**Background**

A school-science supplier sells kits from which pupils build small solar powered cars and race them. It wants a ready-built example: a solar powered model car that teachers can race and pupils can study. It is a cheap product, and price counts for more than finish. About 10,000 are needed a year.

**Goals**

- Cover 20 m from standstill in 10 s or less in full sun.
- Run from sunlight alone, at the class rating of 3 V and 3 W, with no store of energy.
- Weigh less than 250 g.
- Let a pupil stop the car and reverse its direction by hand, without tools.
- Allow a worn electrical connection or a failed motor to be replaced without scrapping the car.

**Constraints**

- The race box is 298 mm wide, 457 mm long and 298 mm high.
- A taut guide line, 0.7 mm thick, runs along the track 10 mm above it. The car must follow the line, and go on and off it without the line being untied.
- Everything but the tyres stays at least 4 mm above the track.
- The running gear must not bend when a hand leans on the car with 50 N over the rear wheels.
- With the wheels held, the top of the car takes a sideways push of 5 N.
- Wheels and axles are shared with the pupils' kit, where a driven axle carries up to 16 mN m.
- The car is used outdoors on dry, sunny days and stored in a classroom.
- The maker does small mouldings, light press work and hand assembly. Only small moulds and dies pay at this volume, and its cutting dies take sheet no thicker than 2 mm.

## Design

**What 3 watts must do**

Covering 20 m in 10 s at steady acceleration takes 2 × 20 / 10² = 0.4 m/s². I estimate the car at 220 g, so that is only 0.09 N at the tyres, plus drag. The supply gives about 1 A and no surge, so starting torque is hardly more than running torque. Gearing and low mass decide the race.

The other loads come from hands: 50 N over the rear wheels, and 5 N sideways at the top.

**Six cells in two rows**

Silicon cells give about 0.5 V each, so 3 V takes six in series. Half cells of 101.6 x 50.4 mm give the 1 A. A single column of six would put plus and minus at opposite ends and need a long return conductor. Two rows of three, joined across the nose, bring both ends to the rear edge.

The cell field is 308 x 102 mm and the panel 330 x 114 mm. It is longer than the race box is wide, so it lies lengthwise.

The cells lie between two EVA films, under a clear PET cover and on a white PET backsheet, all laminated in vacuum. This is stuck cold onto a stiff backing.

**A light deck and a sloping panel**

A moulded body 330 mm long needs a large tool, which the volume doesn't pay for. Flat stock does the job. A solid 2 mm polycarbonate deck would weigh about 89 g. Twin-wall polycarbonate 4 mm thick weighs 1 kg/m², so a deck of 330 x 112 mm weighs 37 g. The panel's backing comes from the same sheet. It is too thick for the cutting dies, so both pieces are sawn and routed.

A level panel would catch a high sun best, but it needs tall supports at both ends. I rest its nose on the deck and raise the tail by 16.5 degrees. With the sun overhead this costs 4 % of the light (cos 16.5° = 0.96). It leaves room at the rear for the motor and the hanging electrical clips.

Two wedges of 1 mm card, die-cut, carry the panel. Tape holds their feet and tops. Taped feet can fold like hinges, so a Z-folded card prop is glued between deck and panel, 220 mm from the nose. A push of 5 N at the panel's rear edge, with the nose as pivot, puts 5 × 330 / 229 = 7.2 N on the prop. Over a section of 90 x 0.5 mm that is 0.16 MPa in shear. At a height of 65 mm it adds at most 7.2 × 65 / 675 = 0.7 MPa in bending at the foot.

**Gearing for 20 metres**

The bought 3 V motor gives 2 mN m at 7,800 rpm and 0.9 A. The tyres are 35 mm across.

- At 8 : 1 the car reaches only 1.8 m/s and needs about 11 s. A 64-tooth wheel of module 0.5, driven by 8 teeth, would also hang little more than 1 mm above the track.
- At 4 : 1 the axle turns at 1,950 rpm, which is 3.6 m/s. With 88 % mesh efficiency it gets 7 mN m, or 0.40 N at the tyre. The car gains speed at about 1.8 m/s² and covers 20 m in about 7 s.

So 12 teeth drive 48. The wheel's tip radius is 12.35 mm, which leaves 5.1 mm below it. Both gears are small mouldings, nylon on acetal. A profile shift of 0.3 keeps the 12-tooth pinion from being undercut, and the opposite shift on the wheel keeps the centres at 15 mm.

**Axles that survive a hand**

The 50 N puts about 25 N on each rear wheel. On the gear side the middle of the wheel stands 11.3 mm beyond its bearing, so the axle sees 280 N mm. At 2 mm diameter that is 360 MPa. Half-hard stainless wire yields at 760 MPa; a 1.5 mm axle would reach 850 MPa and bend.

The board's flutes run lengthwise, so no flute can hold an axle. Each axle runs in one brass tube that crosses the whole deck at mid-thickness, held in seven webs on either side and glued between them. One tube keeps both bearing ends in line, which two short bushes in thin webs would not.

The wheels are moulded in polypropylene, with stock EPDM O-rings as tyres. Wheels and gear press onto knurled seats, because 16 mN m is a lot to ask of a smooth 2 mm shaft in plastic. The far wheels stand 5 mm further out to make room for the gear; a nylon collar fills that space at the front.

**Holding the motor on thin skins**

The deck's skins are 0.32 mm thick and hold no screw. The motor snaps instead between the two uprights of a 0.4 mm spring-steel bracket, which is bonded to the deck with epoxy. I estimate the strain during snapping at 0.63 %, against an elastic limit of 0.7 %. That is close, and needs testing.

The pinion sits 14.6 mm above the axle and only 3.4 mm behind it. Sliding the bracket 1 mm fore or aft therefore changes the centres by only about 0.2 mm. Two slots in the deck give 2 mm of travel each way, and each car's mesh is set to 0.05 to 0.1 mm of backlash before the epoxy cures.

**Following the line**

Two hooks of 1.2 mm spring wire hang under the deck, midway between the wheels. Closed rings would have to be threaded. Each hook leaves 0.5 mm under the deck, and the 0.7 mm line clicks through. They open to opposite sides. Their lowest point is 5.4 mm above the track.

**Clips instead of a switch**

A reversing switch is one more part to buy and wire. Two flat copper leads come round the panel's rear edge, run forward underneath and hang down. Alligator clips on 152 mm wires from the motor grip them. Taking one clip off stops the car, and swapping them reverses it.

The leads wear, so each is soldered to a tab outside the laminate. Tape takes the pull off the joints. Even shorted, the panel gives little over 1 A, and wires and clips bear 2 A, so there is no fuse.

**Building and mending**

1. Glue tubes and hooks into the deck. Press the gear onto the rear axle and pass both axles through.
2. Snap the motor into its bracket, then press the pinion on with the shaft's tail on an anvil, so that the force stays in the shaft.
3. Bond the bracket while setting the mesh. Press on the wheels, the second one on each axle against a 0.6 mm feeler.
4. Fix wedges and prop, then the finished panel, then the clips.

To change a motor, pull off the far rear wheel, which stands in the pinion's way, then the pinion. Spread the uprights and unsolder the wires.

**Check against the brief**

- 20 m in 10 s: about 7 s by calculation, with the sun overhead; to be tested in sun. A lower sun behind the car gives less current, and the time for that is still to be worked out.
- 3 V, 3 W, no store: met, by the cells' rating.
- Under 250 g: met by estimate, 220 g; to be weighed.
- Stop and reverse by hand: met.
- Replaceable connections: met. Motor: it can be changed, but a pressed wheel and the pinion must come off first, and the bonded bracket can't be reset; grip and mesh after a change are to be tested.
- Race box: met, at 137 x 331 x 118 mm in 298 x 457 x 298 mm.
- Guide line: the hooks take it at 10 mm; the click is to be tested.
- 4 mm above the track: met, 4.8 mm at the wheels' rims.
- 50 N over the rear wheels: the axle holds at 360 of 760 MPa if both wheels share the load. If the far wheel takes it all, 720 MPa leaves only 5 % for the knurl and the wire's scatter, so a harder wire must be specified; hubs and glued tubes are to be tested.
- 5 N sideways: the prop's stress is low; tape and glue are to be tested.
- 16 mN m: the axle sees 10 MPa in torsion; the grip of the hubs is to be tested.
- Dry, sunny days and a classroom: card suits both; how tapes and hubs grip in the heat is to be tested.
- Cheap: only small tools, but not costed. Routing and vacuum laminating are outside the maker's trades, so suppliers must be found and priced.

Weak spots remain. Card doesn't bear rain, and the wedges aren't meant for a hand leaning on the panel. Yet the panel covers the rear axle, so the 50 N can come down through them. This stays open: their buckling must be calculated before release, and the card made thicker if it fails. Setting each mesh by hand costs labour.

design.py (build123d, millimetres) builds the pieces and their assembly, and ends with product, the parts list, where each made piece names the folder of its shop programs. Its other words: bodies: what moves as one, the first standing still; joins: how the copies of a body hold; joints: a tree, each at 0 in the pose drawn; couples: gears, screws, belts and cables; rolls: how it runs on the floor; cables: drawn only; order: each copy with the way it comes from, and how far; show: about six seconds of the product at work; along: threaded on before the wire is fixed; yearly: how many are made in a year; spec: the ratings, loads, sizes and flows of such a product; turn: leaves its place by turning; drives: what moves each axis. Part 1 of 2:

FILE: design.py
"""Junior Solar Sprint car: a 3 W panel on two wedges, one motor, one spur pair, two axles.

x runs across the car, y from the nose to the tail, z up from the floor.
"""
from math import acos, cos, degrees, pi, radians, sin, sqrt, tan

from build123d import *


# Twin-wall board. Chassis and backing are cut from one stock sheet, flutes lengthwise, and their edges run through a flute
BOARD = 4
BOARD_WALL, FLUTE_PITCH = 0.32, 5  # skins and webs of a sheet of 1 kg a square metre

# Chassis
CHASSIS_L, CHASSIS_W = 330, 112
FRONT_Y, REAR_Y = 24, 305
SEAT_D, SEAT_DEPTH = 3.1, 34  # cross holes; each sleeve lies in seven webs on either side
RELIEF_W, RELIEF_L, RELIEF_DEPTH = 3.5, 44, 3.6  # from below, between the cross holes; epoxy goes in here, far from the sleeve's mouths
FOOT_HOLE_D, FOOT_HOLE_DEPTH = 2.5, 1  # room in the lower skin for an eyelet's bend

# Wheels and axles
AXLE_D, AXLE_L = 2, 135  # half-hard wire, 760 MPa yield; a hand's 50 N on the tail stresses it to 360
NEAR_KNURL_L, FAR_KNURL_L = 7.5, 12.5  # fine and straight, rolled up to 2.05; they pass the sleeve, and end inside the hubs
PRESS_BORE = 1.9  # wheels, gear and pinion
LEAD_IN = 0.3
WHEEL_D, WHEEL_W, WHEEL_WALL = 25.4, 6, 1.5
WHEEL_BOSS_D, WHEEL_BOSS_L, WHEEL_FLOOR = 5, 9, 1  # on the hollow inner face
DIMPLE_D, DIMPLE_DEPTH, GATE_D = 2.4, 0.2, 0.8  # in the middle of the flat face, round the gate's stub
GROOVE_DEPTH = 0.6  # the tyre's seat, of the tyre's own radius
MOULD_R, DRAFT = 0.4, 0.6
TYRE_D, TYRE_CORD = 35, 5.4  # an O-ring of 23 x 5.5, as it lies in the groove, stretched by 5 %
SLEEVE_D, SLEEVE_BORE = 3, 2.1  # stock brass tube, one length an axle, with a drop of light oil
SLEEVE_OUT = 0.7  # beyond each edge of the chassis; its ends take the side thrust
COLLAR_D, COLLAR_BORE = 5, 2.3  # floats on the front axle where the rear one has the gear

# Open eyelets for the race's guide line, under nose and tail
EYELET_D, EYELET_BEND_R, EYE_R = 1.2, 1.8, 4.5
EYELET_FOOT, EYELET_DROP = 14, 5
EYELET_GAP = 0.5  # under the chassis; the hook is spring wire, and a line of 0.7 clicks through
EYELET_YS, PEG_HOLE_D = (55, 262), 1.3

# Spur pair 12 : 48 on the far side
# It runs from 0.15 under to 0.25 over its centres; the mesh is set at assembly, by sliding the bracket fore and aft
MODULE, PRESSURE_ANGLE = 0.5, 20
PINION_TEETH, GEAR_TEETH = 12, 48
SHIFT = 0.3  # plus on the pinion, minus on the gear, so that a stock pair fits the same centres
BACKLASH, DEDENDUM, ROOT_ROUND = 0.15, 1.5, 0.17
PINION_W, GEAR_W = 5, 1.5
GEAR_BOSS_L = 5  # the boss has the pinion's teeth; they are idle here

# Motor, 3 V, round can, at the far rear corner
MOTOR_D, MOTOR_L, CAN_L, CAN_WALL = 24, 27, 25, 0.7
MOTOR_X = -55.5  # its front face
STEP_D, STEP_L = 20, 3.5
BOSS_D, FRONT_BOSS_L, REAR_BOSS_L = 6.2, 1.8, 1.6
BOSS_FLAT = 2.5  # from the axis to the flat that keys the rear boss
FACE_HOLE_D, FACE_HOLE_R = 2, 7
VENT_L, VENT_W, VENT_PITCH, LANCE_RAMP = 8, 3, 6.5, 1.5
CORE_Z = -11.5  # middle of core, magnets and slots
CAP_L, CAP_WALL, CAP_KEY, CAP_R, STAKE_L = 5, 1.5, 3, 1.5, 1.7
SHAFT_OUT, SHAFT_IN = 8, 29.5  # knurled under the pinion; the tail stands 0.9 out of the rear boss, for an anvil
# The motor's inside
BUSH_D, BUSH_BORE, BUSH_L = 4.6, 2.04, 2.2
MAGNET_T, MAGNET_L, MAGNET_ARC = 3, 13, 120
CORE_D, CORE_L, CORE_HUB_D = 15.8, 9, 5
POLES, POLE_NECK, POLE_SHOE, POLE_GAP = 3, 2.4, 1.2, 2.4
INSULATOR_T, SPACER_D = 0.5, 3.2
COIL_T, COIL_FROM, COIL_TO = 1.8, 2.7, 5.8
COMMUTATOR_D, SEGMENT_T, SEGMENT_L, SEGMENT_ARC = 4.5, 0.3, 4.5, 106
RISER_D, RISER_T = 6.5, 1
THRUST_D, THRUST_T, END_PLAY = 4, 0.3, 0.1
BRUSH_T, BRUSH_W, BRUSH_R = 0.2, 2, 1
TERMINAL_R, TERMINAL_W, TERMINAL_L, TERMINAL_EYE = 8.5, 2.4, 4, 1.2

# Motor bracket, bonded to the deck
SHEET, SHEET_R = 0.4, 1.6  # spring strip, elastic to a strain of 0.7 %; the uprights spread by 4.7 as the motor goes in, a strain of 0.63 % at most
UPRIGHT_SET = 2  # degrees that they are bent further than they sit, to press on the motor's ends
SHAFT_HEIGHT = 12.6  # the motor lies so low that a knock along its shaft bears on an upright's root, which takes 100 N
FLOOR_HALF, RAIL_HALF, RAIL_SLOPE, FOOT_HALF = 6.1, 8.4, 60, 12.4
EAR_D, EAR_PITCH, EAR_SPAN = 5.8, 17, 28
EAR_HOLE, EAR_SLOT_L = 2.2, 2.8  # jig pins go through two of the slots into the deck, and keep the bracket square
JIG_TRAVEL = 4  # of the pins in the deck's two lengthwise slots, for setting the mesh
WINDOW_L, WINDOW_W, WINDOW_PITCH = 5.5, 8, 11.5
NECK_W, SHOULDER_Z = 10, 2.8
FRONT_UPRIGHT, REAR_UPRIGHT = (5.8, 14), (5.2, 14)  # half the width at the hole, lean of the flanks
THROAT_W = 3.2  # lets the shaft's tail down into the rear hole
FLARE_FROM, FLARE_L, FLARE_ANGLE, FLARE_TIP_R = 4.6, 8, 30, 1.5  # the rear upright's two horns lead the motor's rim in
BOSS_PLAY = 0.1
CORNER_R = 0.4

# Body
SLOPE = 16.5
HINGE_Y = 0.5  # where the panel's lower edge meets the deck
WEDGE_X, WEDGE_FRONT, WEDGE_REAR = 46, 69, 285  # the far wedge mirrors the near one
WEDGE_T = 1
PROP_T, PROP_R, PROP_Y, PROP_FLANGE = 0.5, 1, 220, 12  # ties the panel to the deck against swaying sideways
TAPE_T, TAPE_R, TAPE_LEG = 0.15, 0.25, 9.5
FOOT_TAPE_FROM, FOOT_TAPE_TO, FOOT_TAPE_H = 72, 279, 8.5
TOP_TAPE_FROM, TOP_TAPE_L, TOP_TAPE_DROP = 272.5, 27, 28.5
NOSE_TAPE_L, NOSE_TAPE_LEG = 100, 12
PATCH_W, PATCH_RAMP = 25, 1  # tapes that lie across a lead or the wires and take the pull off their joints
LEAD_TAPE_FROM, LEAD_TAPE_L = 15, 50  # from the panel's rear edge to where the lead sweeps down
WIRE_TAPE_Y, WIRE_TAPE_L = 290, 12

# Solar panel
PANEL_L, PANEL_W, PANEL_R = 330, 114, 4
CELL_L, CELL_W, CELL_T, CELL_CHAMFER = 101.6, 50.4, 0.2, 10
CELL_GAP, ROW_GAP = 1.6, 1.2
FINGERS, FINGER_PITCH, FINGER_W, FINGER_H, FINGER_L = 33, 2.5, 0.4, 0.04, 48
RIBBON_W, RIBBON_T, RIBBON_R, RIBBON_LAP, JOGGLE = 2.5, 0.15, 0.5, 97, 1
BUS_W, BUS_FROM_END = 5, 5  # cross link, output tabs and leads; middle of the joint with the tabs
LEAD_UNDER, LEAD_TAIL = 70, 28  # 102 in all from the panel's edge
LEAD_LAP = 3  # soldered over the output tab at the backing's edge, outside the laminate, so that a worn lead can be renewed
LEAD_SWEEP_R = 6  # no crease at the tail's root: a strain of 1.3 %
MASK_L, MASK_W, MASK_T, MASK_FROM_END = 106, 7, 0.1, 4.5  # white strips over the link and the output tabs
BACKSHEET_T, COVER_T = 0.1, 0.2
FILM_T, TOP_FILM_T = 0.25, 0.4  # two EVA films of 0.25, under and over the cells; the upper one flows down between them
BOND_LINE = 0.02  # drawn as a gap between the clear layers, which really melt together

# Alligator clips and wires
CLIP_L, CLIP_W, CLIP_SHEET, CLIP_BITE = 28, 4.4, 0.35, 5
CLIP_PIN_D, CLIP_PIN_Z = 1.2, -13
CLIP_TEETH, CLIP_TOOTH_PITCH, CLIP_TOOTH_H = 5, 1.6, 0.7
BARREL_D, BARREL_L, BARREL_Y = 2.2, 8, -1.6
JAW_SPINE = [(-1.3, 0), (-2.6, CLIP_PIN_Z), (-2.6, -21)]
LEVER_SPINE = [(1.3, 0), (2.6, CLIP_PIN_Z), (4.4, -20)]
BOOT_ROWS = [(-9, 0, 7.4, 8), (-19, 0.6, 8.6, 12), (-27, -0.6, 6.4, 7.6), (-33, BARREL_Y, 4, 4), (-38, BARREL_Y, 3.8, 3.8)]  # z, y, width, height
BOOT_WALL = 0.6
WIRE_D = 1.2
# The slack of each wire, before and after the tape: points, and its heading there
RED_SLACK = [((-8, 311, 42), (0.6, 1, 0)), ((3, 317, 29), (0.2, 0, -1))], [((5, 256, 27), (0.1, -1, 0)), ((15, 244, 23), (1, 0, -0.1))]
BLACK_SLACK = [((-10, 321, 28), (1, -0.3, -0.7))], [((-3, 256, 35), (-0.1, -1, 0.2)), ((-8, 238, 33), (-0.6, -0.3, -1)), ((-19, 241, 23), (-0.8, 1, 0))]

# Worked out from the sizes above
AXLE_Z = TYRE_D / 2
DECK = AXLE_Z + BOARD / 2
SLEEVE_L = CHASSIS_W + 2 * SLEEVE_OUT
CENTRES = MODULE * (PINION_TEETH + GEAR_TEETH) / 2
RATIO = GEAR_TEETH / PINION_TEETH
MOTOR_Z = DECK + SHAFT_HEIGHT
MOTOR_Y = REAR_Y + sqrt(CENTRES**2 - (MOTOR_Z - AXLE_Z) ** 2)  # behind the axle, clear of the wedge
BRACKET_X = MOTOR_X + MOTOR_L / 2
BASE_L = EAR_PITCH + EAR_D
EARS = [(sx * EAR_PITCH / 2, sy * EAR_SPAN / 2) for sx in (-1, 1) for sy in (-1, 1)]
JIG_SLOTS = [(BRACKET_X + x, MOTOR_Y + y) for x, y in EARS[::3]]
AXLE_X = -GEAR_BOSS_L / 2  # the far wheels run in line, further out by the gear's boss
NEAR_WHEEL_X = AXLE_X + AXLE_L / 2 + WHEEL_FLOOR
FAR_WHEEL_X = AXLE_X - AXLE_L / 2 - WHEEL_FLOOR
GEAR_X = FAR_WHEEL_X + WHEEL_BOSS_L
PEGS = [(AXLE_X + way * EYE_R, y, way) for y, way in zip(EYELET_YS, (-1, 1))]  # the eyes lie midway between the wheels and open to opposite sides
FOOT_HOLES = [(x, y + way * EYELET_D / 2) for x, y, way in PEGS]
STRING_Z = BACKSHEET_T + FILM_T - RIBBON_T  # from the backing up to the lowest ribbons
LAMINATE_T = BACKSHEET_T + FILM_T + TOP_FILM_T
COMMUTATOR_END = -MOTOR_L + CAP_WALL + END_PLAY + THRUST_T
BRUSH_Z = COMMUTATOR_END + 0.5
CELL_PITCH = CELL_L + CELL_GAP
ROW_Y = (CELL_W + ROW_GAP) / 2
TAB_END = BUS_FROM_END - BUS_W / 2
UNDER_TAB_L = PANEL_L / 2 - TAB_END - CELL_PITCH - CELL_L / 2 + RIBBON_LAP
LINK_L = 2 * ROW_Y + BUS_W
PROP_W = 2 * (WEDGE_X - WEDGE_T)
SIN, COS, TAN = sin(radians(SLOPE)), cos(radians(SLOPE)), tan(radians(SLOPE))


def headroom(y):
    """From the deck up to the panel's underside."""
    return (y - HINGE_Y) * TAN


def patch_line(width, height):
    """The middle line of a tape that is stuck down on both sides of something flat."""
    top = width / 2 + TAPE_R
    half = [(top, height + TAPE_T / 2), (top + PATCH_RAMP, TAPE_T / 2), (PATCH_W / 2, TAPE_T / 2)]
    return [(-x, z) for x, z in half[::-1]] + half


WEDGE_OUTLINE = [(0, 0), (WEDGE_REAR - WEDGE_FRONT, 0), (WEDGE_REAR - WEDGE_FRONT, headroom(WEDGE_REAR)), (0, headroom(WEDGE_FRONT))]

# Middle lines of the bent pieces, from corner to corner
UNDER, OVER = RIBBON_T / 2, 1.5 * RIBBON_T + CELL_T
SERIES_LINE = [(-CELL_GAP / 2 - RIBBON_LAP, OVER), (-JOGGLE / 2, OVER), (JOGGLE / 2, UNDER), (CELL_GAP / 2 + RIBBON_LAP, UNDER)]
TOP_TAB_LINE = [*SERIES_LINE[:3], (PANEL_L / 2 - TAB_END - 1.5 * CELL_PITCH, UNDER)]
LEAD_BEND = (-LEAD_UNDER, -STRING_Z - BOARD - RIBBON_T / 2)
LEAD_TIP = (LEAD_BEND[0] - LEAD_TAIL * SIN, LEAD_BEND[1] - LEAD_TAIL * COS)  # the tail hangs plumb
OUTPUT_TAB_LINE = [(-BUS_FROM_END - BUS_W / 2, 1.5 * RIBBON_T), (RIBBON_R, 1.5 * RIBBON_T), (RIBBON_R, LEAD_BEND[1] + RIBBON_R)]
LEAD_LINE = [(RIBBON_R + RIBBON_T, LEAD_BEND[1] + RIBBON_R + LEAD_LAP), (RIBBON_R + RIBBON_T, LEAD_BEND[1]), LEAD_BEND, LEAD_TIP]
LEAD_RADII = [RIBBON_R, LEAD_SWEEP_R]
FOOT_TAPE_LINE = [(-TAPE_LEG, TAPE_T / 2), (-TAPE_T / 2, TAPE_T / 2), (-TAPE_T / 2, FOOT_TAPE_H)]
TOP_TAPE_LINE = [*FOOT_TAPE_LINE[:2], (-TAPE_T / 2, TOP_TAPE_DROP)]
TOP_TAPE_TIP = TOP_TAPE_L - TOP_TAPE_DROP * TAN
NOSE_FOLD = -TAPE_T / 2 / tan(radians(SLOPE / 2))
NOSE_TAPE_LINE = [(NOSE_FOLD - NOSE_TAPE_LEG, TAPE_T / 2), (NOSE_FOLD, TAPE_T / 2), (NOSE_FOLD - NOSE_TAPE_LEG * COS, TAPE_T / 2 + NOSE_TAPE_LEG * SIN)]
LEAD_TAPE_LINE = patch_line(BUS_W, RIBBON_T)
WIRE_TAPE_LINE = patch_line(2 * WIRE_D, WIRE_D)
PROP_H = headroom(PROP_Y) - PROP_T / 2 / COS
PROP_LINE = [(-PROP_FLANGE, PROP_T / 2), (0, PROP_T / 2), (0, PROP_H), (PROP_FLANGE * COS, PROP_H + PROP_FLANGE * SIN)]
RAIL_PEAK = SHEET / 2 + (RAIL_HALF - FLOOR_HALF) * tan(radians(RAIL_SLOPE))
RAIL_LINE = [(0, SHEET / 2), (FLOOR_HALF, SHEET / 2), (RAIL_HALF, RAIL_PEAK), (2 * RAIL_HALF - FLOOR_HALF, SHEET / 2), (EAR_SPAN / 2 + EAR_D / 2, SHEET / 2)]
UPRIGHT_X = MOTOR_L / 2 + SHEET / 2
UPRIGHT_LINE = [(0, SHEET / 2), (UPRIGHT_X, SHEET / 2), (UPRIGHT_X, SHAFT_HEIGHT)]
FLARE_Z = SHAFT_HEIGHT + FLARE_FROM
FLARE_LINE = [UPRIGHT_LINE[-1], (UPRIGHT_X, FLARE_Z), (UPRIGHT_X + FLARE_L * sin(radians(FLARE_ANGLE)), FLARE_Z + FLARE_L * cos(radians(FLARE_ANGLE)))]
EYELET_LINE = [(0, 0, BOARD), (0, 0, -EYELET_D / 2), (0, EYELET_FOOT, -EYELET_D / 2), (0, EYELET_FOOT, -EYELET_DROP)]
BRUSH_LINE = [(-1.5, (COMMUTATOR_D + BRUSH_T) / 2), (3, (COMMUTATOR_D + BRUSH_T) / 2), (TERMINAL_R - TERMINAL_W, 0), (TERMINAL_R + TERMINAL_W / 2, 0)]

ON_FLOOR = (Align.CENTER, Align.CENTER, Align.MIN)
HANGING = (Align.CENTER, Align.CENTER, Align.MAX)


# ---------------------------------------------------------------- sketches

def bent_section(line, thickness, radius, plane=Plane.XZ):
    """The section of a strip along its middle line; radius is that of the middle line."""
    with BuildSketch(plane) as section:
        with BuildLine():
            FilletPolyline(*line, radius=radius)
        trace(line_width=thickness)
    return section.sketch


def flutes(width):
    """Both sides of each flute in a strip of board that has a web on its middle line; the outermost are cut open."""
    webs = int(width / 2 / FLUTE_PITCH)
    return [(k * FLUTE_PITCH + BOARD_WALL / 2, (k + 1) * FLUTE_PITCH - BOARD_WALL / 2) for k in range(-webs - 1, webs + 1)]


def twin_wall_section(width):
    with BuildSketch(Plane.XZ) as section:
        Rectangle(width, BOARD, align=(Align.CENTER, Align.MIN))
        with Locations(*[((left + right) / 2, BOARD / 2) for left, right in flutes(width)]):
            Rectangle(FLUTE_PITCH - BOARD_WALL, BOARD - 2 * BOARD_WALL, mode=Mode.SUBTRACT)
    return section.sketch


def gear_outline(teeth, shift):
    """Involute teeth; the first one points along x."""
    alpha = radians(PRESSURE_ANGLE)
    pitch_r, tip_r = MODULE * teeth / 2, MODULE * (teeth / 2 + 1 + shift)
    base_r, root_r = pitch_r * cos(alpha), pitch_r - MODULE * (DEDENDUM - shift)
    thickness = MODULE * (pi / 2 + 2 * shift * tan(alpha)) - BACKLASH / 2

    def point(r, tooth, side):
        roll = acos(min(base_r / r, 1))
        half = thickness / (2 * pitch_r) + tan(alpha) - alpha - (tan(roll) - roll)
        angle = 2 * pi * tooth / teeth + side * half
        return r * cos(angle), r * sin(angle)

    foot_r = max(base_r, root_r + ROOT_ROUND)
    flank = [foot_r + (tip_r - foot_r) * k / 4 for k in range(5)]
    with BuildSketch() as outline:
        with BuildLine():
            for k in range(teeth):
                for side in (-1, 1):
                    Spline(*[point(r, k, side) for r in flank])
                RadiusArc(point(tip_r, k, -1), point(tip_r, k, 1), -tip_r)
                ThreePointArc(point(foot_r, k, 1), point(root_r, k + 0.5, 0), point(foot_r, k + 1, -1))
        make_face()
    return outline.sketch


def bore_section(d, bottom, top, blind=False):
    """Half section of a bore with a lead-in at each open end."""
    r, mouth = d / 2, (d + LEAD_IN) / 2
    foot = [(r, bottom)] if blind else [(mouth, bottom), (r, bottom + LEAD_IN)]
    with BuildSketch(Plane.XZ) as section:
        Polygon((0, bottom), *foot, (r, top - LEAD_IN), (mouth, top), (0, top), align=None)
    return section.sketch


def ring_section(inner_d, outer_d, length, bottom=0):
    with BuildSketch(Plane.XZ) as section:
        with Locations((inner_d / 2, bottom)):
            Rectangle((outer_d - inner_d) / 2, length, align=Align.MIN)
    return section.sketch


# ---------------------------------------------------------------- body

def make_chassis():
    with BuildPart() as chassis:
        extrude(twin_wall_section(CHASSIS_W), amount=CHASSIS_L, dir=(0, 1, 0))
        for y in (FRONT_Y, REAR_Y):
            with Locations(*[(side * (CHASSIS_W - SEAT_DEPTH) / 2, y, BOARD / 2) for side in (-1, 1)]):
                Cylinder(SEAT_D / 2, SEAT_DEPTH, rotation=(0, 90, 0), mode=Mode.SUBTRACT)
        with BuildSketch():
            with Locations((0, FRONT_Y), (0, REAR_Y)):
                SlotOverall(RELIEF_L, RELIEF_W)
        extrude(amount=RELIEF_DEPTH, mode=Mode.SUBTRACT)
        with BuildSketch():
            with Locations(*FOOT_HOLES):
                Circle(FOOT_HOLE_D / 2)
        extrude(amount=FOOT_HOLE_DEPTH, mode=Mode.SUBTRACT)
        with BuildSketch():
            with Locations(*JIG_SLOTS):
                SlotCenterToCenter(JIG_TRAVEL, EAR_HOLE, rotation=90)
            with Locations(*[(x, y) for x, y, way in PEGS]):
                Circle(PEG_HOLE_D / 2)
        extrude(amount=BOARD, mode=Mode.SUBTRACT)
    return chassis.part


def make_wedge():
    with BuildPart() as wedge:
        with BuildSketch():
            Polygon(*WEDGE_OUTLINE, align=None)
        extrude(amount=WEDGE_T)
    return wedge.part


def make_cross_prop():
    with BuildPart() as prop:
        extrude(bent_section(PROP_LINE, PROP_T, PROP_R + PROP_T / 2), amount=PROP_W / 2, both=True)
    return prop.part


def make_foot_tape():
    with BuildPart() as tape:
        extrude(bent_section(FOOT_TAPE_LINE, TAPE_T, TAPE_R + TAPE_T / 2), amount=(FOOT_TAPE_TO - FOOT_TAPE_FROM) / 2, both=True)
    return tape.part


def make_near_top_tape():
    with BuildPart() as tape:
        extrude(bent_section(TOP_TAPE_LINE, TAPE_T, TAPE_R + TAPE_T / 2), amount=TOP_TAPE_L, dir=(0, 1, 0))
        # The rear edge follows the wedge's upright edge
        with BuildSketch(Plane.YZ):
            Polygon((TOP_TAPE_L, TAPE_R + TAPE_T), (TOP_TAPE_L, TOP_TAPE_DROP), (TOP_TAPE_TIP, TOP_TAPE_DROP), align=None)
        extrude(amount=TAPE_LEG, both=True, mode=Mode.SUBTRACT)
    return tape.part


def make_far_top_tape():
    with BuildPart() as tape:
        add(make_near_top_tape())
        mirror(about=Plane.XZ, mode=Mode.REPLACE)
    return tape.part


def make_nose_tape():
    with BuildPart() as tape:
        extrude(bent_section(NOSE_TAPE_LINE, TAPE_T, TAPE_R + TAPE_T / 2), amount=NOSE_TAPE_L / 2, both=True)
    return tape.part


def make_lead_tape():
    with BuildPart() as tape:
        extrude(bent_section(LEAD_TAPE_LINE, TAPE_T, TAPE_R + TAPE_T / 2), amount=LEAD_TAPE_L / 2, both=True)
    return tape.part


def make_wire_tape():
    with BuildPart() as tape:
        extrude(bent_section(WIRE_TAPE_LINE, TAPE_T, TAPE_R + TAPE_T / 2), amount=WIRE_TAPE_L / 2, both=True)
    return tape.part


# ---------------------------------------------------------------- running gear

def make_axle():
    with BuildPart() as axle:
        Cylinder(AXLE_D / 2, AXLE_L)
        chamfer(axle.edges().filter_by(GeomType.CIRCLE), LEAD_IN)
    return axle.part


def make_sleeve():
    with BuildPart() as sleeve:
        Cylinder(SLEEVE_D / 2, SLEEVE_L)
        Cylinder(SLEEVE_BORE / 2, SLEEVE_L, mode=Mode.SUBTRACT)
        chamfer(sleeve.edges().filter_by(GeomType.CIRCLE).group_by(SortBy.RADIUS)[0], LEAD_IN / 2)
    return sleeve.part


def make_collar():
    with BuildPart() as collar:
        revolve(ring_section(COLLAR_BORE, COLLAR_D, GEAR_BOSS_L))
    return collar.part


def make_wheel():
    """The flat outer face is at z = 0, and the bore is blind."""
    taper = tan(radians(DRAFT))
    rim, inside, boss = WHEEL_D / 2, WHEEL_D / 2 - WHEEL_WALL, WHEEL_BOSS_D / 2
    with BuildPart() as wheel:
        with BuildSketch(Plane.XZ) as section:
            Polygon((0, 0), (rim, 0), (rim, WHEEL_W), (inside + WHEEL_W * taper, WHEEL_W), (inside, WHEEL_WALL),
                    (boss, WHEEL_WALL), (boss - WHEEL_BOSS_L * taper, WHEEL_BOSS_L), (0, WHEEL_BOSS_L), align=None)
            fillet([v for v in section.vertices() if v.X > 0 and v.Y < WHEEL_W / 2], MOULD_R)
            with Locations((rim - GROOVE_DEPTH + TYRE_CORD / 2, WHEEL_W / 2)):
                Circle(TYRE_CORD / 2, mode=Mode.SUBTRACT)
            with Locations(((GATE_D + DIMPLE_D) / 4, 0)):
                Ellipse((DIMPLE_D - GATE_D) / 4, DIMPLE_DEPTH, mode=Mode.SUBTRACT)
        revolve()
        revolve(bore_section(PRESS_BORE, WHEEL_FLOOR, WHEEL_BOSS_L, blind=True), mode=Mode.SUBTRACT)
    return wheel.part


def make_tyre():
    with BuildPart() as tyre:
        Torus((TYRE_D - TYRE_CORD) / 2, TYRE_CORD / 2)
    return tyre.part


def make_axle_gear():
    with BuildPart() as gear:
        extrude(gear_outline(GEAR_TEETH, -SHIFT), amount=GEAR_W)
        extrude(gear_outline(PINION_TEETH, SHIFT), amount=GEAR_BOSS_L)
        revolve(bore_section(PRESS_BORE, 0, GEAR_BOSS_L), mode=Mode.SUBTRACT)
    return gear.part


def make_pinion():
    with BuildPart() as pinion:
        extrude(gear_outline(PINION_TEETH, SHIFT), amount=PINION_W)
        revolve(bore_section(PRESS_BORE, 0, PINION_W), mode=Mode.SUBTRACT)
    return pinion.part


def make_eyelet():
    """A peg in the board, a foot along its underside at z = 0, and a hook across the car."""
    with BuildPart() as eyelet:
        with BuildLine() as wire_line:
            FilletPolyline(*EYELET_LINE, radius=EYELET_BEND_R)
            hook = ThreePointArc(EYELET_LINE[-1], (-EYE_R, EYELET_FOOT, -EYELET_DROP - EYE_R), (-2 * EYE_R, EYELET_FOOT, -EYELET_DROP))
            Line(hook @ 1, (-2 * EYE_R, EYELET_FOOT, -EYELET_GAP))
        with BuildSketch(Plane.XY.offset(BOARD)):
            Circle(EYELET_D / 2)
        sweep(path=wire_line.line)
    return eyelet.part


# ---------------------------------------------------------------- motor bracket

def shoulder_half(top_r, lean):
    """Half the width of an upright at its foot."""
    return top_r / cos(radians(lean)) + (SHAFT_HEIGHT - SHOULDER_Z) * tan(radians(lean))


def upright_outline(top_r, lean, forked):
    """An upright above its bend. The forked one ends at the height of the shaft, where its horns begin."""
    foot, top, top_z = shoulder_half(top_r, lean), top_r * cos(radians(lean)), SHAFT_HEIGHT + top_r * sin(radians(lean))
    with BuildSketch() as outline:
        if forked:
            Polygon((-top_r, SHAFT_HEIGHT), (-foot, SHOULDER_Z), (foot, SHOULDER_Z), (top_r, SHAFT_HEIGHT), align=None)
        else:
            with BuildLine():
                Polyline((-top, top_z), (-foot, SHOULDER_Z), (foot, SHOULDER_Z), (top, top_z))
                RadiusArc((-top, top_z), (top, top_z), top_r)
            make_face()
        fillet(outline.vertices().group_by(Axis.Y)[0], CORNER_R)
        with Locations((0, SHEET + SHEET_R)):
            Rectangle(NECK_W, SHOULDER_Z, align=(Align.CENTER, Align.MIN))
    return outline.sketch


def base_outline():
    """The bracket's base from above: two feet, four ears, two windows."""
    with BuildSketch() as outline:
        Rectangle(BASE_L, 2 * FOOT_HALF)
        with Locations((-EAR_PITCH / 2, 0), (EAR_PITCH / 2, 0)):
            SlotCenterToCenter(EAR_SPAN, EAR_D, rotation=90)
        with Locations(*EARS):
            SlotOverall(EAR_SLOT_L, EAR_HOLE, mode=Mode.SUBTRACT)
        with GridLocations(WINDOW_PITCH, 0, 2, 1):
            RectangleRounded(WINDOW_L, WINDOW_W, 2 * CORNER_R, mode=Mode.SUBTRACT)
    return outline.sketch


def make_motor_bracket():
    """x runs along the motor, from the pinion to the terminals. The uprights spring apart and close over the motor's bosses."""
    middle_r = SHEET_R + SHEET / 2
    with BuildPart() as bracket:
        extrude(bent_section(RAIL_LINE, SHEET, middle_r, Plane.YZ), amount=UPRIGHT_X, both=True)
        mirror(about=Plane.XZ)
        with BuildPart(mode=Mode.PRIVATE) as necks:
            extrude(bent_section(UPRIGHT_LINE, SHEET, middle_r), amount=NECK_W / 2, both=True)
            split(bisect_by=Plane.XY.offset(SHEET + SHEET_R), keep=Keep.BOTTOM)
            split(bisect_by=Plane.YZ.offset(BASE_L / 2))
            mirror(about=Plane.YZ)
        extrude(base_outline(), amount=RAIL_PEAK, mode=Mode.INTERSECT)
        add(necks.part)
        with BuildSketch(Plane.YZ.offset(-UPRIGHT_X)):
            add(upright_outline(*FRONT_UPRIGHT, forked=False))
        with BuildSketch(Plane.YZ.offset(UPRIGHT_X)):
            add(upright_outline(*REAR_UPRIGHT, forked=True))
        extrude(amount=SHEET / 2, both=True)
        with BuildPart() as horns:
            extrude(bent_section(FLARE_LINE, SHEET, middle_r), amount=REAR_UPRIGHT[0], both=True)
            Box(2 * MOTOR_L, THROAT_W, 2 * FLARE_Z, align=ON_FLOOR, mode=Mode.SUBTRACT)
            fillet(horns.edges().group_by(SortBy.LENGTH)[0].group_by(Axis.Z)[-1], FLARE_TIP_R)
        with BuildSketch(Plane.YZ):
            with Locations((0, SHAFT_HEIGHT)):
                Circle((BOSS_D + BOSS_PLAY) / 2)
        extrude(amount=-MOTOR_L, mode=Mode.SUBTRACT)
        # The rear hole's flat keeps the motor from turning
        with BuildSketch(Plane.YZ):
            with Locations((0, SHAFT_HEIGHT)):
                Circle((BOSS_D + BOSS_PLAY) / 2)
            with Locations((0, SHAFT_HEIGHT - BOSS_FLAT - BOSS_PLAY / 2)):
                Rectangle(BOSS_D, BOSS_D, align=(Align.CENTER, Align.MAX), mode=Mode.SUBTRACT)
        extrude(amount=MOTOR_L, mode=Mode.SUBTRACT)
    return bracket.part


# ---------------------------------------------------------------- motor: front face at z = 0, shaft toward +z, y up

def stakes():
    """Where the can's two tabs are bent in over the end cap."""
    with BuildSketch() as outline:
        with GridLocations(0, MOTOR_D, 1, 2):
            Rectangle(CAP_KEY, 2 * STAKE_L)
        Circle(MOTOR_D / 2, mode=Mode.INTERSECT)
    return outline.sketch


def make_motor_can():
    r, step, boss, wall = MOTOR_D / 2, STEP_D / 2, BOSS_D / 2, CAN_WALL
    with BuildPart() as can:
        with BuildSketch(Plane.XZ) as section:
            Polygon((BUSH_D / 2, FRONT_BOSS_L), (BUSH_D / 2, -wall), (step - wall, -wall), (step - wall, -STEP_L - wall), (r - wall, -STEP_L - wall),
                    (r - wall, -CAN_L), (r, -CAN_L), (r, -STEP_L), (step, -STEP_L), (step, 0), (boss, 0), (boss, FRONT_BOSS_L), align=None)
            fillet([v for v in section.vertices() if (v.X, v.Y) in ((r, -STEP_L), (step, 0))], 1.5 * wall)
            fillet([v for v in section.vertices() if (v.X, v.Y) == (boss, FRONT_BOSS_L)], wall / 2)
        revolve()
        with BuildSketch():
            with Locations((0, FACE_HOLE_R), (0, -FACE_HOLE_R)):
                Circle(FACE_HOLE_D / 2)
        extrude(amount=-wall, mode=Mode.SUBTRACT)
        # Notches clock the end cap, and two staked tabs hold it in
        with BuildSketch(Plane.YZ):
            with Locations((0, CORE_Z)):
                RectangleRounded(VENT_PITCH + VENT_W, VENT_L, wall)
            with Locations((0, -MOTOR_L)):
                Rectangle(CAP_KEY, 2 * CAP_L)
        extrude(amount=r, both=True, mode=Mode.SUBTRACT)
        with BuildSketch(Plane.XY.offset(-CAN_L)):
            add(stakes())
        extrude(amount=-wall)
        # A strap is lanced inward across each window, as a stop between the magnets
        strap = [(r, CORE_Z + VENT_L / 2), (r - wall, CORE_Z + VENT_L / 2 - LANCE_RAMP), (r - wall, CORE_Z - VENT_L / 2 + LANCE_RAMP), (r, CORE_Z - VENT_L / 2)]
        arc = degrees((VENT_PITCH - VENT_W) / r)
        for turn in (0, 180):
            with BuildSketch(Plane.XZ.rotated((0, 0, turn - arc / 2))):
                Polygon(*strap, *[(x - wall, z) for x, z in strap[::-1]], align=None)
            revolve(revolution_arc=arc)
    return can.part


def make_motor_end_cap():
    inside = MOTOR_D / 2 - CAN_WALL
    with BuildPart() as cap:
        with Locations((0, 0, -MOTOR_L)):
            Cylinder(MOTOR_D / 2, CAP_L, align=ON_FLOOR)
            Box(MOTOR_D + 1, CAP_KEY, CAP_L, align=ON_FLOOR, mode=Mode.INTERSECT)
            Cylinder(inside, CAP_L, align=ON_FLOOR)
            Cylinder(MOTOR_D / 2, MOTOR_L - CAN_L, align=ON_FLOOR)
            fillet(cap.edges().group_by(Axis.Z)[0], CAP_R)
            Cylinder(BOSS_D / 2, REAR_BOSS_L, align=HANGING)
            chamfer(cap.edges().group_by(Axis.Z)[0], LEAD_IN)
            with Locations((0, -BOSS_FLAT)):
                Box(BOSS_D, BOSS_D, REAR_BOSS_L, align=(Align.CENTER, Align.MAX, Align.MAX), mode=Mode.SUBTRACT)
        with Locations((0, 0, CAP_WALL - MOTOR_L)):
            Cylinder(inside - CAP_WALL, CAP_L, align=ON_FLOOR, mode=Mode.SUBTRACT)
            Cylinder(BUSH_D / 2, BUSH_L, align=HANGING, mode=Mode.SUBTRACT)
            Cylinder(AXLE_D / 2 + END_PLAY, CAP_WALL + REAR_BOSS_L, align=HANGING, mode=Mode.SUBTRACT)
            with PolarLocations(TERMINAL_R, 2):
                Box(TERMINAL_W, BRUSH_T, CAP_WALL, align=HANGING, mode=Mode.SUBTRACT)
        with BuildSketch(Plane.XY.offset(-CAN_L)):
            add(stakes())
        extrude(amount=CAN_L - MOTOR_L, mode=Mode.SUBTRACT)
    return cap.part


def make_motor_magnet():
    outside = MOTOR_D - 2 * CAN_WALL
    with BuildPart() as magnet:
        revolve(ring_section(outside - 2 * MAGNET_T, outside, MAGNET_L), revolution_arc=MAGNET_ARC)
    return magnet.part


def make_motor_bush():
    with BuildPart() as bush:
        revolve(ring_section(BUSH_BORE, BUSH_D, BUSH_L))
    return bush.part


def make_motor_brush():
    with BuildPart() as brush:
        extrude(bent_section(BRUSH_LINE, BRUSH_T, BRUSH_R, Plane.XY.offset(BRUSH_Z)), amount=BRUSH_W)
        with BuildSketch(Plane.XZ):
            with Locations((TERMINAL_R, BRUSH_Z)):
                Rectangle(TERMINAL_W, BRUSH_Z + MOTOR_L + TERMINAL_L, align=(Align.CENTER, Align.MAX))
            with Locations((TERMINAL_R, TERMINAL_EYE - MOTOR_L - TERMINAL_L)):
                Circle(TERMINAL_EYE / 2, mode=Mode.SUBTRACT)
        extrude(amount=BRUSH_T / 2, both=True)
    return brush.part


def make_motor_shaft():
    with BuildPart() as shaft:
        with Locations((0, 0, SHAFT_OUT)):
            Cylinder(AXLE_D / 2, SHAFT_OUT + SHAFT_IN, align=HANGING)
        chamfer(shaft.edges().filter_by(GeomType.CIRCLE), LEAD_IN)
    return shaft.part


def lamination():
    with BuildSketch() as outline:
        Circle(CORE_D / 2)
        Circle(CORE_D / 2 - POLE_SHOE, mode=Mode.SUBTRACT)
        with PolarLocations(CORE_D / 2, POLES, start_angle=180 / POLES):
            Rectangle(4 * POLE_SHOE, POLE_GAP, mode=Mode.SUBTRACT)
        with PolarLocations(CORE_D / 4, POLES):
            Rectangle(CORE_D / 2 - POLE_SHOE, POLE_NECK)
        Circle(CORE_HUB_D / 2)
        Circle(AXLE_D / 2, mode=Mode.SUBTRACT)
    return outline.sketch


def make_motor_core():
    with BuildPart() as core:
        extrude(lamination(), amount=CORE_L / 2, both=True)
    return core.part


def make_motor_insulator():
    with BuildPart() as insulator:
        extrude(lamination(), amount=INSULATOR_T)
    return insulator.part


def make_motor_coil():
    wound_l = CORE_L + 2 * INSULATOR_T
    with BuildPart() as coil:
        with BuildSketch(Plane.YZ.offset(COIL_FROM)):
            RectangleRounded(POLE_NECK + 2 * COIL_T, wound_l + 2 * COIL_T, COIL_T)
            Rectangle(POLE_NECK, wound_l, mode=Mode.SUBTRACT)
        extrude(amount=COIL_TO - COIL_FROM)
    return coil.part


def make_motor_spacer():
    """From the front insulator to the front thrust washer."""
    length = FRONT_BOSS_L - BUSH_L - END_PLAY - THRUST_T - (CORE_Z + CORE_L / 2 + INSULATOR_T)
    with BuildPart() as spacer:
        revolve(ring_section(AXLE_D, SPACER_D, length))
    return spacer.part


def make_motor_commutator():
    with BuildPart() as commutator:
        revolve(ring_section(AXLE_D, COMMUTATOR_D - 2 * SEGMENT_T, CORE_Z - CORE_L / 2 - INSULATOR_T - COMMUTATOR_END))
        revolve(ring_section(AXLE_D, RISER_D, RISER_T, SEGMENT_L))
    return commutator.part


def make_motor_segment():
    with BuildPart() as segment:
        revolve(ring_section(COMMUTATOR_D - 2 * SEGMENT_T, COMMUTATOR_D, SEGMENT_L), revolution_arc=SEGMENT_ARC)
    return segment.part


def make_motor_washer():
    with BuildPart() as washer:
        revolve(ring_section(AXLE_D, THRUST_D, THRUST_T))
    return washer.part


# ---------------------------------------------------------------- solar panel

def panel_outline():
    with BuildSketch() as outline:
        RectangleRounded(PANEL_W, PANEL_L, PANEL_R)
    return outline.sketch


def make_backing():
    with BuildPart() as backing:
        extrude(twin_wall_section(PANEL_W), amount=PANEL_L / 2, both=True)
        extrude(panel_outline(), amount=BOARD, mode=Mode.INTERSECT)
    return backing.part


def wafer():
    with BuildPart() as cell:
        with BuildSketch() as outline:
            Rectangle(CELL_L, CELL_W)
            chamfer(outline.vertices().group_by(Axis.Y)[-1], CELL_CHAMFER)
        extrude(amount=CELL_T)
    return cell.part


def make_half_cell():
    """Plus is the underside. On top, fingers gather the current and lead it to the ribbon."""
    with BuildPart() as cell:
        add(wafer())
        with BuildSketch(Plane.XZ):
            with Locations((0, CELL_T)), GridLocations(FINGER_PITCH, 0, FINGERS, 1):
                Polygon((-FINGER_W / 2, 0), (FINGER_W / 2, 0), (0, FINGER_H), align=None)
        extrude(amount=FINGER_L / 2, both=True)
        with Locations((0, 0, CELL_T)):
            Box(CELL_L, RIBBON_W, FINGER_H, align=ON_FLOOR, mode=Mode.SUBTRACT)
    return cell.part


def make_series_ribbon():
    with BuildPart() as ribbon:
        extrude(bent_section(SERIES_LINE, RIBBON_T, RIBBON_R), amount=RIBBON_W / 2, both=True)
    return ribbon.part


def make_top_tab():
    with BuildPart() as tab:
        extrude(bent_section(TOP_TAB_LINE, RIBBON_T, RIBBON_R), amount=RIBBON_W / 2, both=True)
    return tab.part


def make_under_tab():
    with BuildPart() as tab:
        Box(UNDER_TAB_L, RIBBON_W, RIBBON_T, align=(Align.MIN, Align.CENTER, Align.MIN))
    return tab.part


def make_cross_link():
    with BuildPart() as link:
        Box(LINK_L, BUS_W, RIBBON_T, align=ON_FLOOR)
    return link.part


def make_output_tab():
    """The panel's rear edge is at x = 0, and the lowest ribbons lie on z = 0."""
    with BuildPart() as tab:
        extrude(bent_section(OUTPUT_TAB_LINE, RIBBON_T, RIBBON_R), amount=BUS_W / 2, both=True)
    return tab.part


def make_panel_lead():
    """It has the output tab's origin."""
    with BuildPart() as lead:
        extrude(bent_section(LEAD_LINE, RIBBON_T, LEAD_RADII), amount=BUS_W / 2, both=True)
    return lead.part


def make_masking_strip():
    with BuildPart() as strip:
        Box(MASK_L, MASK_W, MASK_T, align=ON_FLOOR)
    return strip.part


def make_backsheet():
    with BuildPart() as backsheet:
        extrude(panel_outline(), amount=BACKSHEET_T)
    return backsheet.part


def make_cover():
    with BuildPart() as cover:
        extrude(panel_outline(), amount=COVER_T)
    return cover.part


# Places in the laminate, from its middle, at the level of the lowest ribbons. The string runs forward along the near row and back along the far one.
ROWS = [Rot(0, 0, turn) * Pos(0, ROW_Y) for turn in (-90, 90)]
CELLS = [row * Pos(k * CELL_PITCH, 0, RIBBON_T) for row in ROWS for k in (-1, 0, 1)]
SERIES = [row * Pos(k * CELL_PITCH, 0) for row in ROWS for k in (-0.5, 0.5)]
TOP_TABS = [row * Pos(1.5 * CELL_PITCH, 0) for row in ROWS]
UNDER_TABS = [row * Pos(TAB_END - PANEL_L / 2, 0) for row in ROWS]
LINK = Pos(0, BUS_FROM_END - PANEL_L / 2, RIBBON_T)
LEADS = [Pos(side * ROW_Y, PANEL_L / 2) * Rot(0, 0, 90) for side in (1, -1)]  # plus, minus
MASKS = [Pos(0, end * (PANEL_L / 2 - MASK_FROM_END), LAMINATE_T - STRING_Z - MASK_T) for end in (-1, 1)]


def melted_film(bottom, thickness):
    """An EVA film as it leaves the laminator, where it has flowed round all that lies in it."""
    laid = [(wafer(), CELLS), (make_series_ribbon(), SERIES), (make_top_tab(), TOP_TABS), (make_under_tab(), UNDER_TABS),
            (make_cross_link(), [LINK]), (make_output_tab(), LEADS), (make_masking_strip(), MASKS)]
    with BuildPart() as film:
        with BuildSketch(Plane.XY.offset(bottom)):
            add(panel_outline())
        extrude(amount=thickness)
        for piece, places in laid:
            with Locations(*places):
                add(piece, mode=Mode.SUBTRACT)
    return film.part


def make_bedding_film():
    with BuildPart() as film:
        add(melted_film(RIBBON_T - FILM_T + BOND_LINE, FILM_T - BOND_LINE))
    return film.part


def make_encapsulant():
    with BuildPart() as film:
        add(melted_film(RIBBON_T, TOP_FILM_T))
    return film.part


# ---------------------------------------------------------------- alligator clip: nose at z = 0, tail toward -z, jaws open along y

def clip_half(side, width, back):
    """A toothed channel with a cheek for the pin. back: the corners of its spine, from the nose to the tail."""
    bite = side * RIBBON_T / 2
    teeth = [(bite + side * CLIP_TOOTH_H * (k % 2), -k * CLIP_TOOTH_PITCH / 2) for k in range(2 * CLIP_TEETH)]
    tail_y, tail_z = back[-1]
    with BuildPart() as half:
        with BuildSketch(Plane.YZ):
            Polygon(*[*teeth, (side, CLIP_PIN_Z), (tail_y - side, tail_z), *back[::-1]][::side], align=None)
            with Locations((0, CLIP_PIN_Z)):
                Circle(1.5 * CLIP_PIN_D)
        extrude(amount=width / 2, both=True)
        with BuildSketch(Plane.YZ):
            Polygon(*[(-side * CLIP_W, 0), (-side * CLIP_W, tail_z), *[(y - side * CLIP_SHEET, z) for y, z in back[::-1]]][::side], align=None)
        extrude(amount=width / 2 - CLIP_SHEET, both=True, mode=Mode.SUBTRACT)
    return half.part


def make_clip():
    # Jaw, lever, pin and spring are four parts, drawn as one solid, shut on the lead
    with BuildPart() as clip:
        add(clip_half(-1, CLIP_W, JAW_SPINE))
        add(clip_half(1, CLIP_W - 2 * CLIP_SHEET, LEVER_SPINE))
        with Locations((0, 0, CLIP_PIN_Z)):
            Cylinder(CLIP_PIN_D / 2, CLIP_W + CLIP_SHEET, rotation=(0, 90, 0))
            Cylinder(CLIP_PIN_D, CLIP_W / 2, rotation=(0, 90, 0))  # the spring's coil
        with Locations((0, BARREL_Y, -CLIP_L)):
            Cylinder(BARREL_D / 2, BARREL_L, align=ON_FLOOR)
            Cylinder(WIRE_D / 2, BARREL_L, align=ON_FLOOR, mode=Mode.SUBTRACT)
    return clip.part


def make_clip_boot():
    with BuildPart() as boot:
        for wall, mode in ((0, Mode.ADD), (BOOT_WALL, Mode.SUBTRACT)):
            for z, y, width, height in BOOT_ROWS:
                with BuildSketch(Plane.XY.offset(z)):
                    with Locations((0, y)):
                        Ellipse(width / 2 - wall, height / 2 - wall)
            loft(mode=mode)
    return boot.part

# ---------------------------------------------------------------- places in the car

PANEL = Pos(0, HINGE_Y, DECK) * Rot(SLOPE, 0, 0)  # the underside of its nose
BACKSHEET = PANEL * Pos(0, PANEL_L / 2, BOARD)
LAMINATE = BACKSHEET * Pos(0, 0, STRING_Z)
MOTOR = Location(Plane((MOTOR_X, MOTOR_Y, MOTOR_Z), x_dir=(0, -1, 0), z_dir=(-1, 0, 0)))
ROTOR = MOTOR * Pos(0, 0, CORE_Z)
TO_AXLE = Vector(0, REAR_Y - MOTOR_Y, AXLE_Z - MOTOR_Z)
PINION = Location(Plane((MOTOR_X - SHAFT_OUT, MOTOR_Y, MOTOR_Z), x_dir=TO_AXLE, z_dir=(1, 0, 0)))
GEAR = Location(Plane((GEAR_X, REAR_Y, AXLE_Z), x_dir=-TO_AXLE, z_dir=(1, 0, 0))) * Rot(0, 0, 180 / GEAR_TEETH)
WHEELS = [Location((x, y, AXLE_Z), (0, turn, 0)) for y in (FRONT_Y, REAR_Y) for x, turn in ((NEAR_WHEEL_X, -90), (FAR_WHEEL_X, 90))]
CLIPS = [Pos((LAMINATE * lead * Pos(LEAD_TIP[0], 0, LEAD_TIP[1])).position + (0, 0, CLIP_BITE)) for lead in LEADS]
FOOT_TAPE_Y = (FOOT_TAPE_FROM + FOOT_TAPE_TO) / 2

if __name__ == "__main__":
    wedge, foot_tape, axle, sleeve, wheel, tyre = make_wedge(), make_foot_tape(), make_axle(), make_sleeve(), make_wheel(), make_tyre()
    eyelet, output_tab = make_eyelet(), make_output_tab()
    magnet, bush, brush, insulator = make_motor_magnet(), make_motor_bush(), make_motor_brush(), make_motor_insulator()
    coil, segment, thrust_washer = make_motor_coil(), make_motor_segment(), make_motor_washer()
    cell, ribbon, top_tab, under_tab = make_half_cell(), make_series_ribbon(), make_top_tab(), make_under_tab()
    lead, lead_tape, mask, clip, boot = make_panel_lead(), make_lead_tape(), make_masking_strip(), make_clip(), make_clip_boot()
    assembly = Compound(children=[
        Location((0, 0, DECK - BOARD)) * make_chassis(),  # Chassis-1
        *[Location((x, WEDGE_FRONT, DECK), (90, 90, 0)) * wedge for x in (WEDGE_X - WEDGE_T, -WEDGE_X)],  # Wedge
        Location((0, PROP_Y, DECK), (0, 0, 90)) * make_cross_prop(),  # Cross prop-1
        *[Location((x, FOOT_TAPE_Y, DECK), (0, 0, turn)) * foot_tape for x, turn in ((WEDGE_X, 180), (-WEDGE_X, 0))],  # Foot tape
        PANEL * Location((WEDGE_X, TOP_TAPE_FROM, 0), (0, 180, 0)) * make_near_top_tape(),  # Near top tape-1
        PANEL * Location((-WEDGE_X, TOP_TAPE_FROM, 0), (180, 0, 0)) * make_far_top_tape(),  # Far top tape-1
        Location((0, HINGE_Y, DECK), (0, 0, -90)) * make_nose_tape(),  # Nose tape-1
        Location((0, WIRE_TAPE_Y, DECK)) * make_wire_tape(),  # Wire tape-1
        *[Location((x, y, DECK - BOARD), (0, 0, 90 - 90 * way)) * eyelet for x, y, way in PEGS],  # Eyelet
        *[Location((0, y, AXLE_Z), (0, 90, 0)) * sleeve for y in (FRONT_Y, REAR_Y)],  # Sleeve
        *[Location((AXLE_X, y, AXLE_Z), (0, 90, 0)) * axle for y in (FRONT_Y, REAR_Y)],  # Axle
        Location((GEAR_X, FRONT_Y, AXLE_Z), (0, 90, 0)) * make_collar(),  # Collar-1
        *[place * wheel for place in WHEELS],  # Wheel
        *[place * Pos(0, 0, WHEEL_W / 2) * tyre for place in WHEELS],  # Tyre
        GEAR * make_axle_gear(),  # Axle gear-1
        PINION * make_pinion(),  # Pinion-1
        Location((BRACKET_X, MOTOR_Y, DECK)) * make_motor_bracket(),  # Motor bracket-1
        MOTOR * make_motor_can(),  # Motor can-1
        MOTOR * make_motor_end_cap(),  # Motor end cap-1
        *[ROTOR * Location((0, 0, -MAGNET_L / 2), (0, 0, turn - MAGNET_ARC / 2)) * magnet for turn in (90, 270)],  # Motor magnet
        *[MOTOR * Pos(0, 0, z - BUSH_L) * bush for z in (FRONT_BOSS_L, CAP_WALL - MOTOR_L)],  # Motor bush
        *[MOTOR * Rot(0, 0, turn) * brush for turn in (0, 180)],  # Motor brush
        MOTOR * make_motor_shaft(),  # Motor shaft-1
        ROTOR * make_motor_core(),  # Motor core-1
        *[ROTOR * Pos(0, 0, z) * insulator for z in (CORE_L / 2, -CORE_L / 2 - INSULATOR_T)],  # Motor insulator
        *[ROTOR * Rot(0, 0, k * 360 / POLES) * coil for k in range(POLES)],  # Motor coil
        ROTOR * Pos(0, 0, CORE_L / 2 + INSULATOR_T) * make_motor_spacer(),  # Motor spacer-1
        MOTOR * Pos(0, 0, COMMUTATOR_END) * make_motor_commutator(),  # Motor commutator-1
        *[MOTOR * Location((0, 0, COMMUTATOR_END), (0, 0, (k + 0.5) * 360 / POLES - SEGMENT_ARC / 2)) * segment for k in range(POLES)],  # Motor segment
        *[MOTOR * Pos(0, 0, z - THRUST_T) * thrust_washer for z in (FRONT_BOSS_L - BUSH_L - END_PLAY, COMMUTATOR_END)],  # Motor washer
        PANEL * Pos(0, PANEL_L / 2) * make_backing(),  # Backing-1
        BACKSHEET * make_backsheet(),  # Backsheet-1
        LAMINATE * make_bedding_film(),  # Bedding film-1
        *[LAMINATE * place * cell for place in CELLS],  # Half cell
        *[LAMINATE * place * ribbon for place in SERIES],  # Series ribbon
        *[LAMINATE * place * top_tab for place in TOP_TABS],  # Top tab
        *[LAMINATE * place * under_tab for place in UNDER_TABS],  # Under tab
        LAMINATE * LINK * make_cross_link(),  # Cross link-1
        *[LAMINATE * place * output_tab for place in LEADS],  # Output tab
        *[LAMINATE * place * lead for place in LEADS],  # Panel lead
        *[PANEL * Location((x, PANEL_L - LEAD_TAPE_FROM - LEAD_TAPE_L / 2, 0), (0, 180, 0)) * lead_tape for x in (ROW_Y, -ROW_Y)],  # Lead tape
        *[LAMINATE * Pos(0, 0, BOND_LINE) * place * mask for place in MASKS],  # Masking strip
        LAMINATE * Pos(0, 0, BOND_LINE) * make_encapsulant(),  # Encapsulant-1
        BACKSHEET * Pos(0, 0, LAMINATE_T + 2 * BOND_LINE) * make_cover(),  # Cover-1
        *[place * clip for place in CLIPS],  # Clip
        CLIPS[0] * boot,  # Red boot-1
        CLIPS[1] * boot,  # Black boot-1
    ])


def copies(name, *numbers):
    return [f"{name}-{n}" for n in numbers]


def made(folder, material, finish, **more):
    return {"folder": folder, "material": material, "finish": finish, **more}


def motor_part(material, finish, grams):
    return {"bought": f"brushed DC motor {MOTOR_D} x {MOTOR_L} with knurled {AXLE_D} mm shaft, 3 V 0.9 A, 7800 rpm, 2 mN m", "material": material, "finish": finish, "grams": grams}


def clip_part(material, finish, grams):
    return {"bought": "insulated alligator clip 28 mm, 2 A", "material": material, "finish": finish, "grams": grams}


def roll_tape(colour, width, grams):
    finish = {"clear": "clear", "yellow": "#dcae1e plastic"}[colour]
    return {"bought": f"{colour} self-adhesive tape {width:g} mm wide, off the roll", "material": "PET", "finish": finish, "grams": grams}


def eva_film():
    return {"bought": f"EVA laminating film {FILM_T} mm, off the roll", "material": "EVA", "finish": "clear", "grams": 8.9}


def wire(finish, clip, side, slack):
    """A 152 mm motor lead, soldered into its terminal's eye, led under the tape and crimped in the clip's barrel."""
    terminal = (MOTOR * Pos(side * TERMINAL_R, 0, TERMINAL_EYE - MOTOR_L - TERMINAL_L)).position
    barrel = (clip * Pos(0, BARREL_Y, -CLIP_L)).position
    boot_end = (clip * Pos(0, BARREL_Y, BOOT_ROWS[-1][0])).position
    taped = [((side * WIRE_D / 2, WIRE_TAPE_Y + end * WIRE_TAPE_L / 2, DECK + WIRE_D / 2), (0, -1, 0)) for end in (1, -1)]
    way = [(terminal, (1, 0, 0)), *slack[0], *taped, *slack[1], (boot_end, (0, 0, 1)), (barrel, (0, 0, 1))]
    return {"d": WIRE_D, "finish": finish, "through": [["chassis", list(at), list(heading)] for at, heading in way]}


UP, DOWN, NEAR, FAR = [0, 0, 1], [0, 0, -1], [1, 0, 0], [-1, 0, 0]
OFF_PANEL, UNDER_PANEL = [0, -SIN, COS], [0, SIN, -COS]
TILT = 30  # of the motor on its way into the bracket
MOTOR_TORQUE, MOTOR_PEAK, MOTOR_RPM, MESH_EFFICIENCY = 0.002, 0.0023, 7800, 0.88  # N m; the panel's 1 A sets the peak
HUB_TORQUE = 0.016  # N m that axle and hubs must bear: the kit's spare gears go down to 8 : 1
STATOR = ["Motor can-1", "Motor end cap-1", *copies("Motor magnet", 1, 2), *copies("Motor bush", 1, 2), *copies("Motor brush", 1, 2)]
ARMATURE = ["Motor shaft-1", "Motor core-1", *copies("Motor insulator", 1, 2), *copies("Motor coil", 1, 2, 3), "Motor spacer-1",
            "Motor commutator-1", *copies("Motor segment", 1, 2, 3), *copies("Motor washer", 1, 2)]
# From plus to minus
STRING = ["Output tab-1", "Under tab-1", "Half cell-1", "Series ribbon-1", "Half cell-2", "Series ribbon-2", "Half cell-3", "Top tab-1", "Cross link-1",
          "Under tab-2", "Half cell-4", "Series ribbon-3", "Half cell-5", "Series ribbon-4", "Half cell-6", "Top tab-2", "Output tab-2"]
BONDS = [("Foot tape-1", "Chassis-1"), ("Foot tape-1", "Wedge-1"), ("Foot tape-2", "Chassis-1"), ("Foot tape-2", "Wedge-2"),
         ("Near top tape-1", "Wedge-1"), ("Near top tape-1", "Backing-1"), ("Far top tape-1", "Wedge-2"), ("Far top tape-1", "Backing-1"),
         ("Nose tape-1", "Chassis-1"), ("Nose tape-1", "Backing-1"), ("Cross prop-1", "Chassis-1"), ("Cross prop-1", "Backing-1"),
         *[(f"Lead tape-{n}", taped) for n in (1, 2) for taped in ("Backing-1", f"Panel lead-{n}")],
         *[(bonded, "Chassis-1") for bonded in ("Wire tape-1", "Motor bracket-1", *copies("Sleeve", 1, 2), *copies("Eyelet", 1, 2))],
         ("Backsheet-1", "Backing-1"), ("Bedding film-1", "Backsheet-1"),
         *[(film, cell) for film in ("Bedding film-1", "Encapsulant-1") for cell in copies("Half cell", *range(1, 7))],
         *[("Encapsulant-1", laid) for laid in ("Bedding film-1", "Cover-1", *copies("Masking strip", 1, 2))]]
PRESS_FITS = [*[(f"Wheel-{n}", f"Axle-{(n + 1) // 2}") for n in (1, 2, 3, 4)], *[(f"Tyre-{n}", f"Wheel-{n}") for n in (1, 2, 3, 4)],
              ("Axle gear-1", "Axle-2"), ("Pinion-1", "Motor shaft-1")]

product = {
    "name": "Junior Solar Sprint car",
    "yearly": 10000,
    "pieces": {
        "Chassis": made("chassis", "PC", "white plastic"),
        "Wedge": made("wedge", "card", "white card"),
        "Cross prop": made("cross_prop", "card", "white card"),
        "Foot tape": roll_tape("yellow", TAPE_LEG + FOOT_TAPE_H, 0.75),
        "Near top tape": roll_tape("yellow", TAPE_LEG + TOP_TAPE_DROP, 0.2),
        "Far top tape": roll_tape("yellow", TAPE_LEG + TOP_TAPE_DROP, 0.2),
        "Nose tape": roll_tape("yellow", 2 * NOSE_TAPE_LEG, 0.4),
        "Wire tape": roll_tape("clear", WIRE_TAPE_L, 0.06),
        "Eyelet": made("eyelet", "stainless spring steel 301", "stainless steel"),
        "Sleeve": made("sleeve", "brass C260", "brass"),
        "Axle": made("axle", "stainless steel 304", "stainless steel"),
        "Collar": made("collar", "PA6", "white plastic"),
        "Wheel": made("wheel", "PP", "white plastic"),
        "Tyre": {"bought": "O-ring 23 x 5.5, EPDM 70 Shore A", "material": "rubber EPDM", "finish": "black rubber", "grams": 2.5},
        "Axle gear": made("axle_gear", "acetal (POM)", "white plastic"),
        "Pinion": made("pinion", "PA6", "white plastic"),
        "Motor bracket": made("motor_bracket", "stainless spring steel 301", "stainless steel", flexible=True),
        "Motor can": motor_part("steel DC01", "zinc steel", 11),
        "Motor end cap": motor_part("PA6", "#e8e0c4 plastic", 1.2),
        "Motor magnet": motor_part("ferrite", "dark grey paint", 3.9),
        "Motor bush": motor_part("sintered bronze", "bronze", 0.2),
        "Motor brush": motor_part("phosphor bronze", "bronze", 0.06),
        "Motor shaft": motor_part("hardened shaft steel", "steel", 0.9),
        "Motor core": motor_part("electrical steel M400-50A", "steel", 6.5),
        "Motor insulator": motor_part("PA6", "white plastic", 0.05),
        "Motor coil": motor_part("copper", "copper", 1.3),
        "Motor spacer": motor_part("brass C360", "brass", 0.2),
        "Motor commutator": motor_part("PA6", "white plastic", 0.1),
        "Motor segment": motor_part("copper", "copper", 0.05),
        "Motor washer": motor_part("PA6", "white plastic", 0.01),
        "Backing": made("backing", "PC", "#f6f4e8 plastic"),
        "Backsheet": made("backsheet", "PET", "#f6f4e8 plastic"),
        "Bedding film": eva_film(),
        "Half cell": {"bought": "monocrystalline solar half cell 101.6 x 50.4, 0.5 V 1 A", "material": "silicon", "finish": "#2e2e3c paint", "grams": 2.3},
        "Series ribbon": made("series_ribbon", "copper", "tin"),
        "Top tab": made("top_tab", "copper", "tin"),
        "Under tab": made("under_tab", "copper", "tin"),
        "Cross link": made("cross_link", "copper", "tin"),
        "Output tab": made("output_tab", "copper", "tin"),
        "Panel lead": made("panel_lead", "copper", "tin"),
        "Lead tape": roll_tape("clear", LEAD_TAPE_L, 0.25),
        "Masking strip": made("masking_strip", "PET", "#f6f4e8 plastic"),
        "Encapsulant": eva_film(),
        "Cover": made("cover", "PET", "clear"),
        "Clip": clip_part("steel DC01", "nickel", 1),
        "Red boot": clip_part("PVC", "red plastic", 0.5),
        "Black boot": clip_part("PVC", "black plastic", 0.5),
    },
    "bodies": {
        "chassis": ["Chassis-1"],
        # The collar is free to turn between wheel and sleeve; it is counted with the axle
        "front wheels": ["Axle-1", "Collar-1", *copies("Wheel", 1, 2), *copies("Tyre", 1, 2)],
        "rear wheels": ["Axle-2", "Axle gear-1", *copies("Wheel", 3, 4), *copies("Tyre", 3, 4)],
        "rotor": [*ARMATURE, "Pinion-1"],
    },
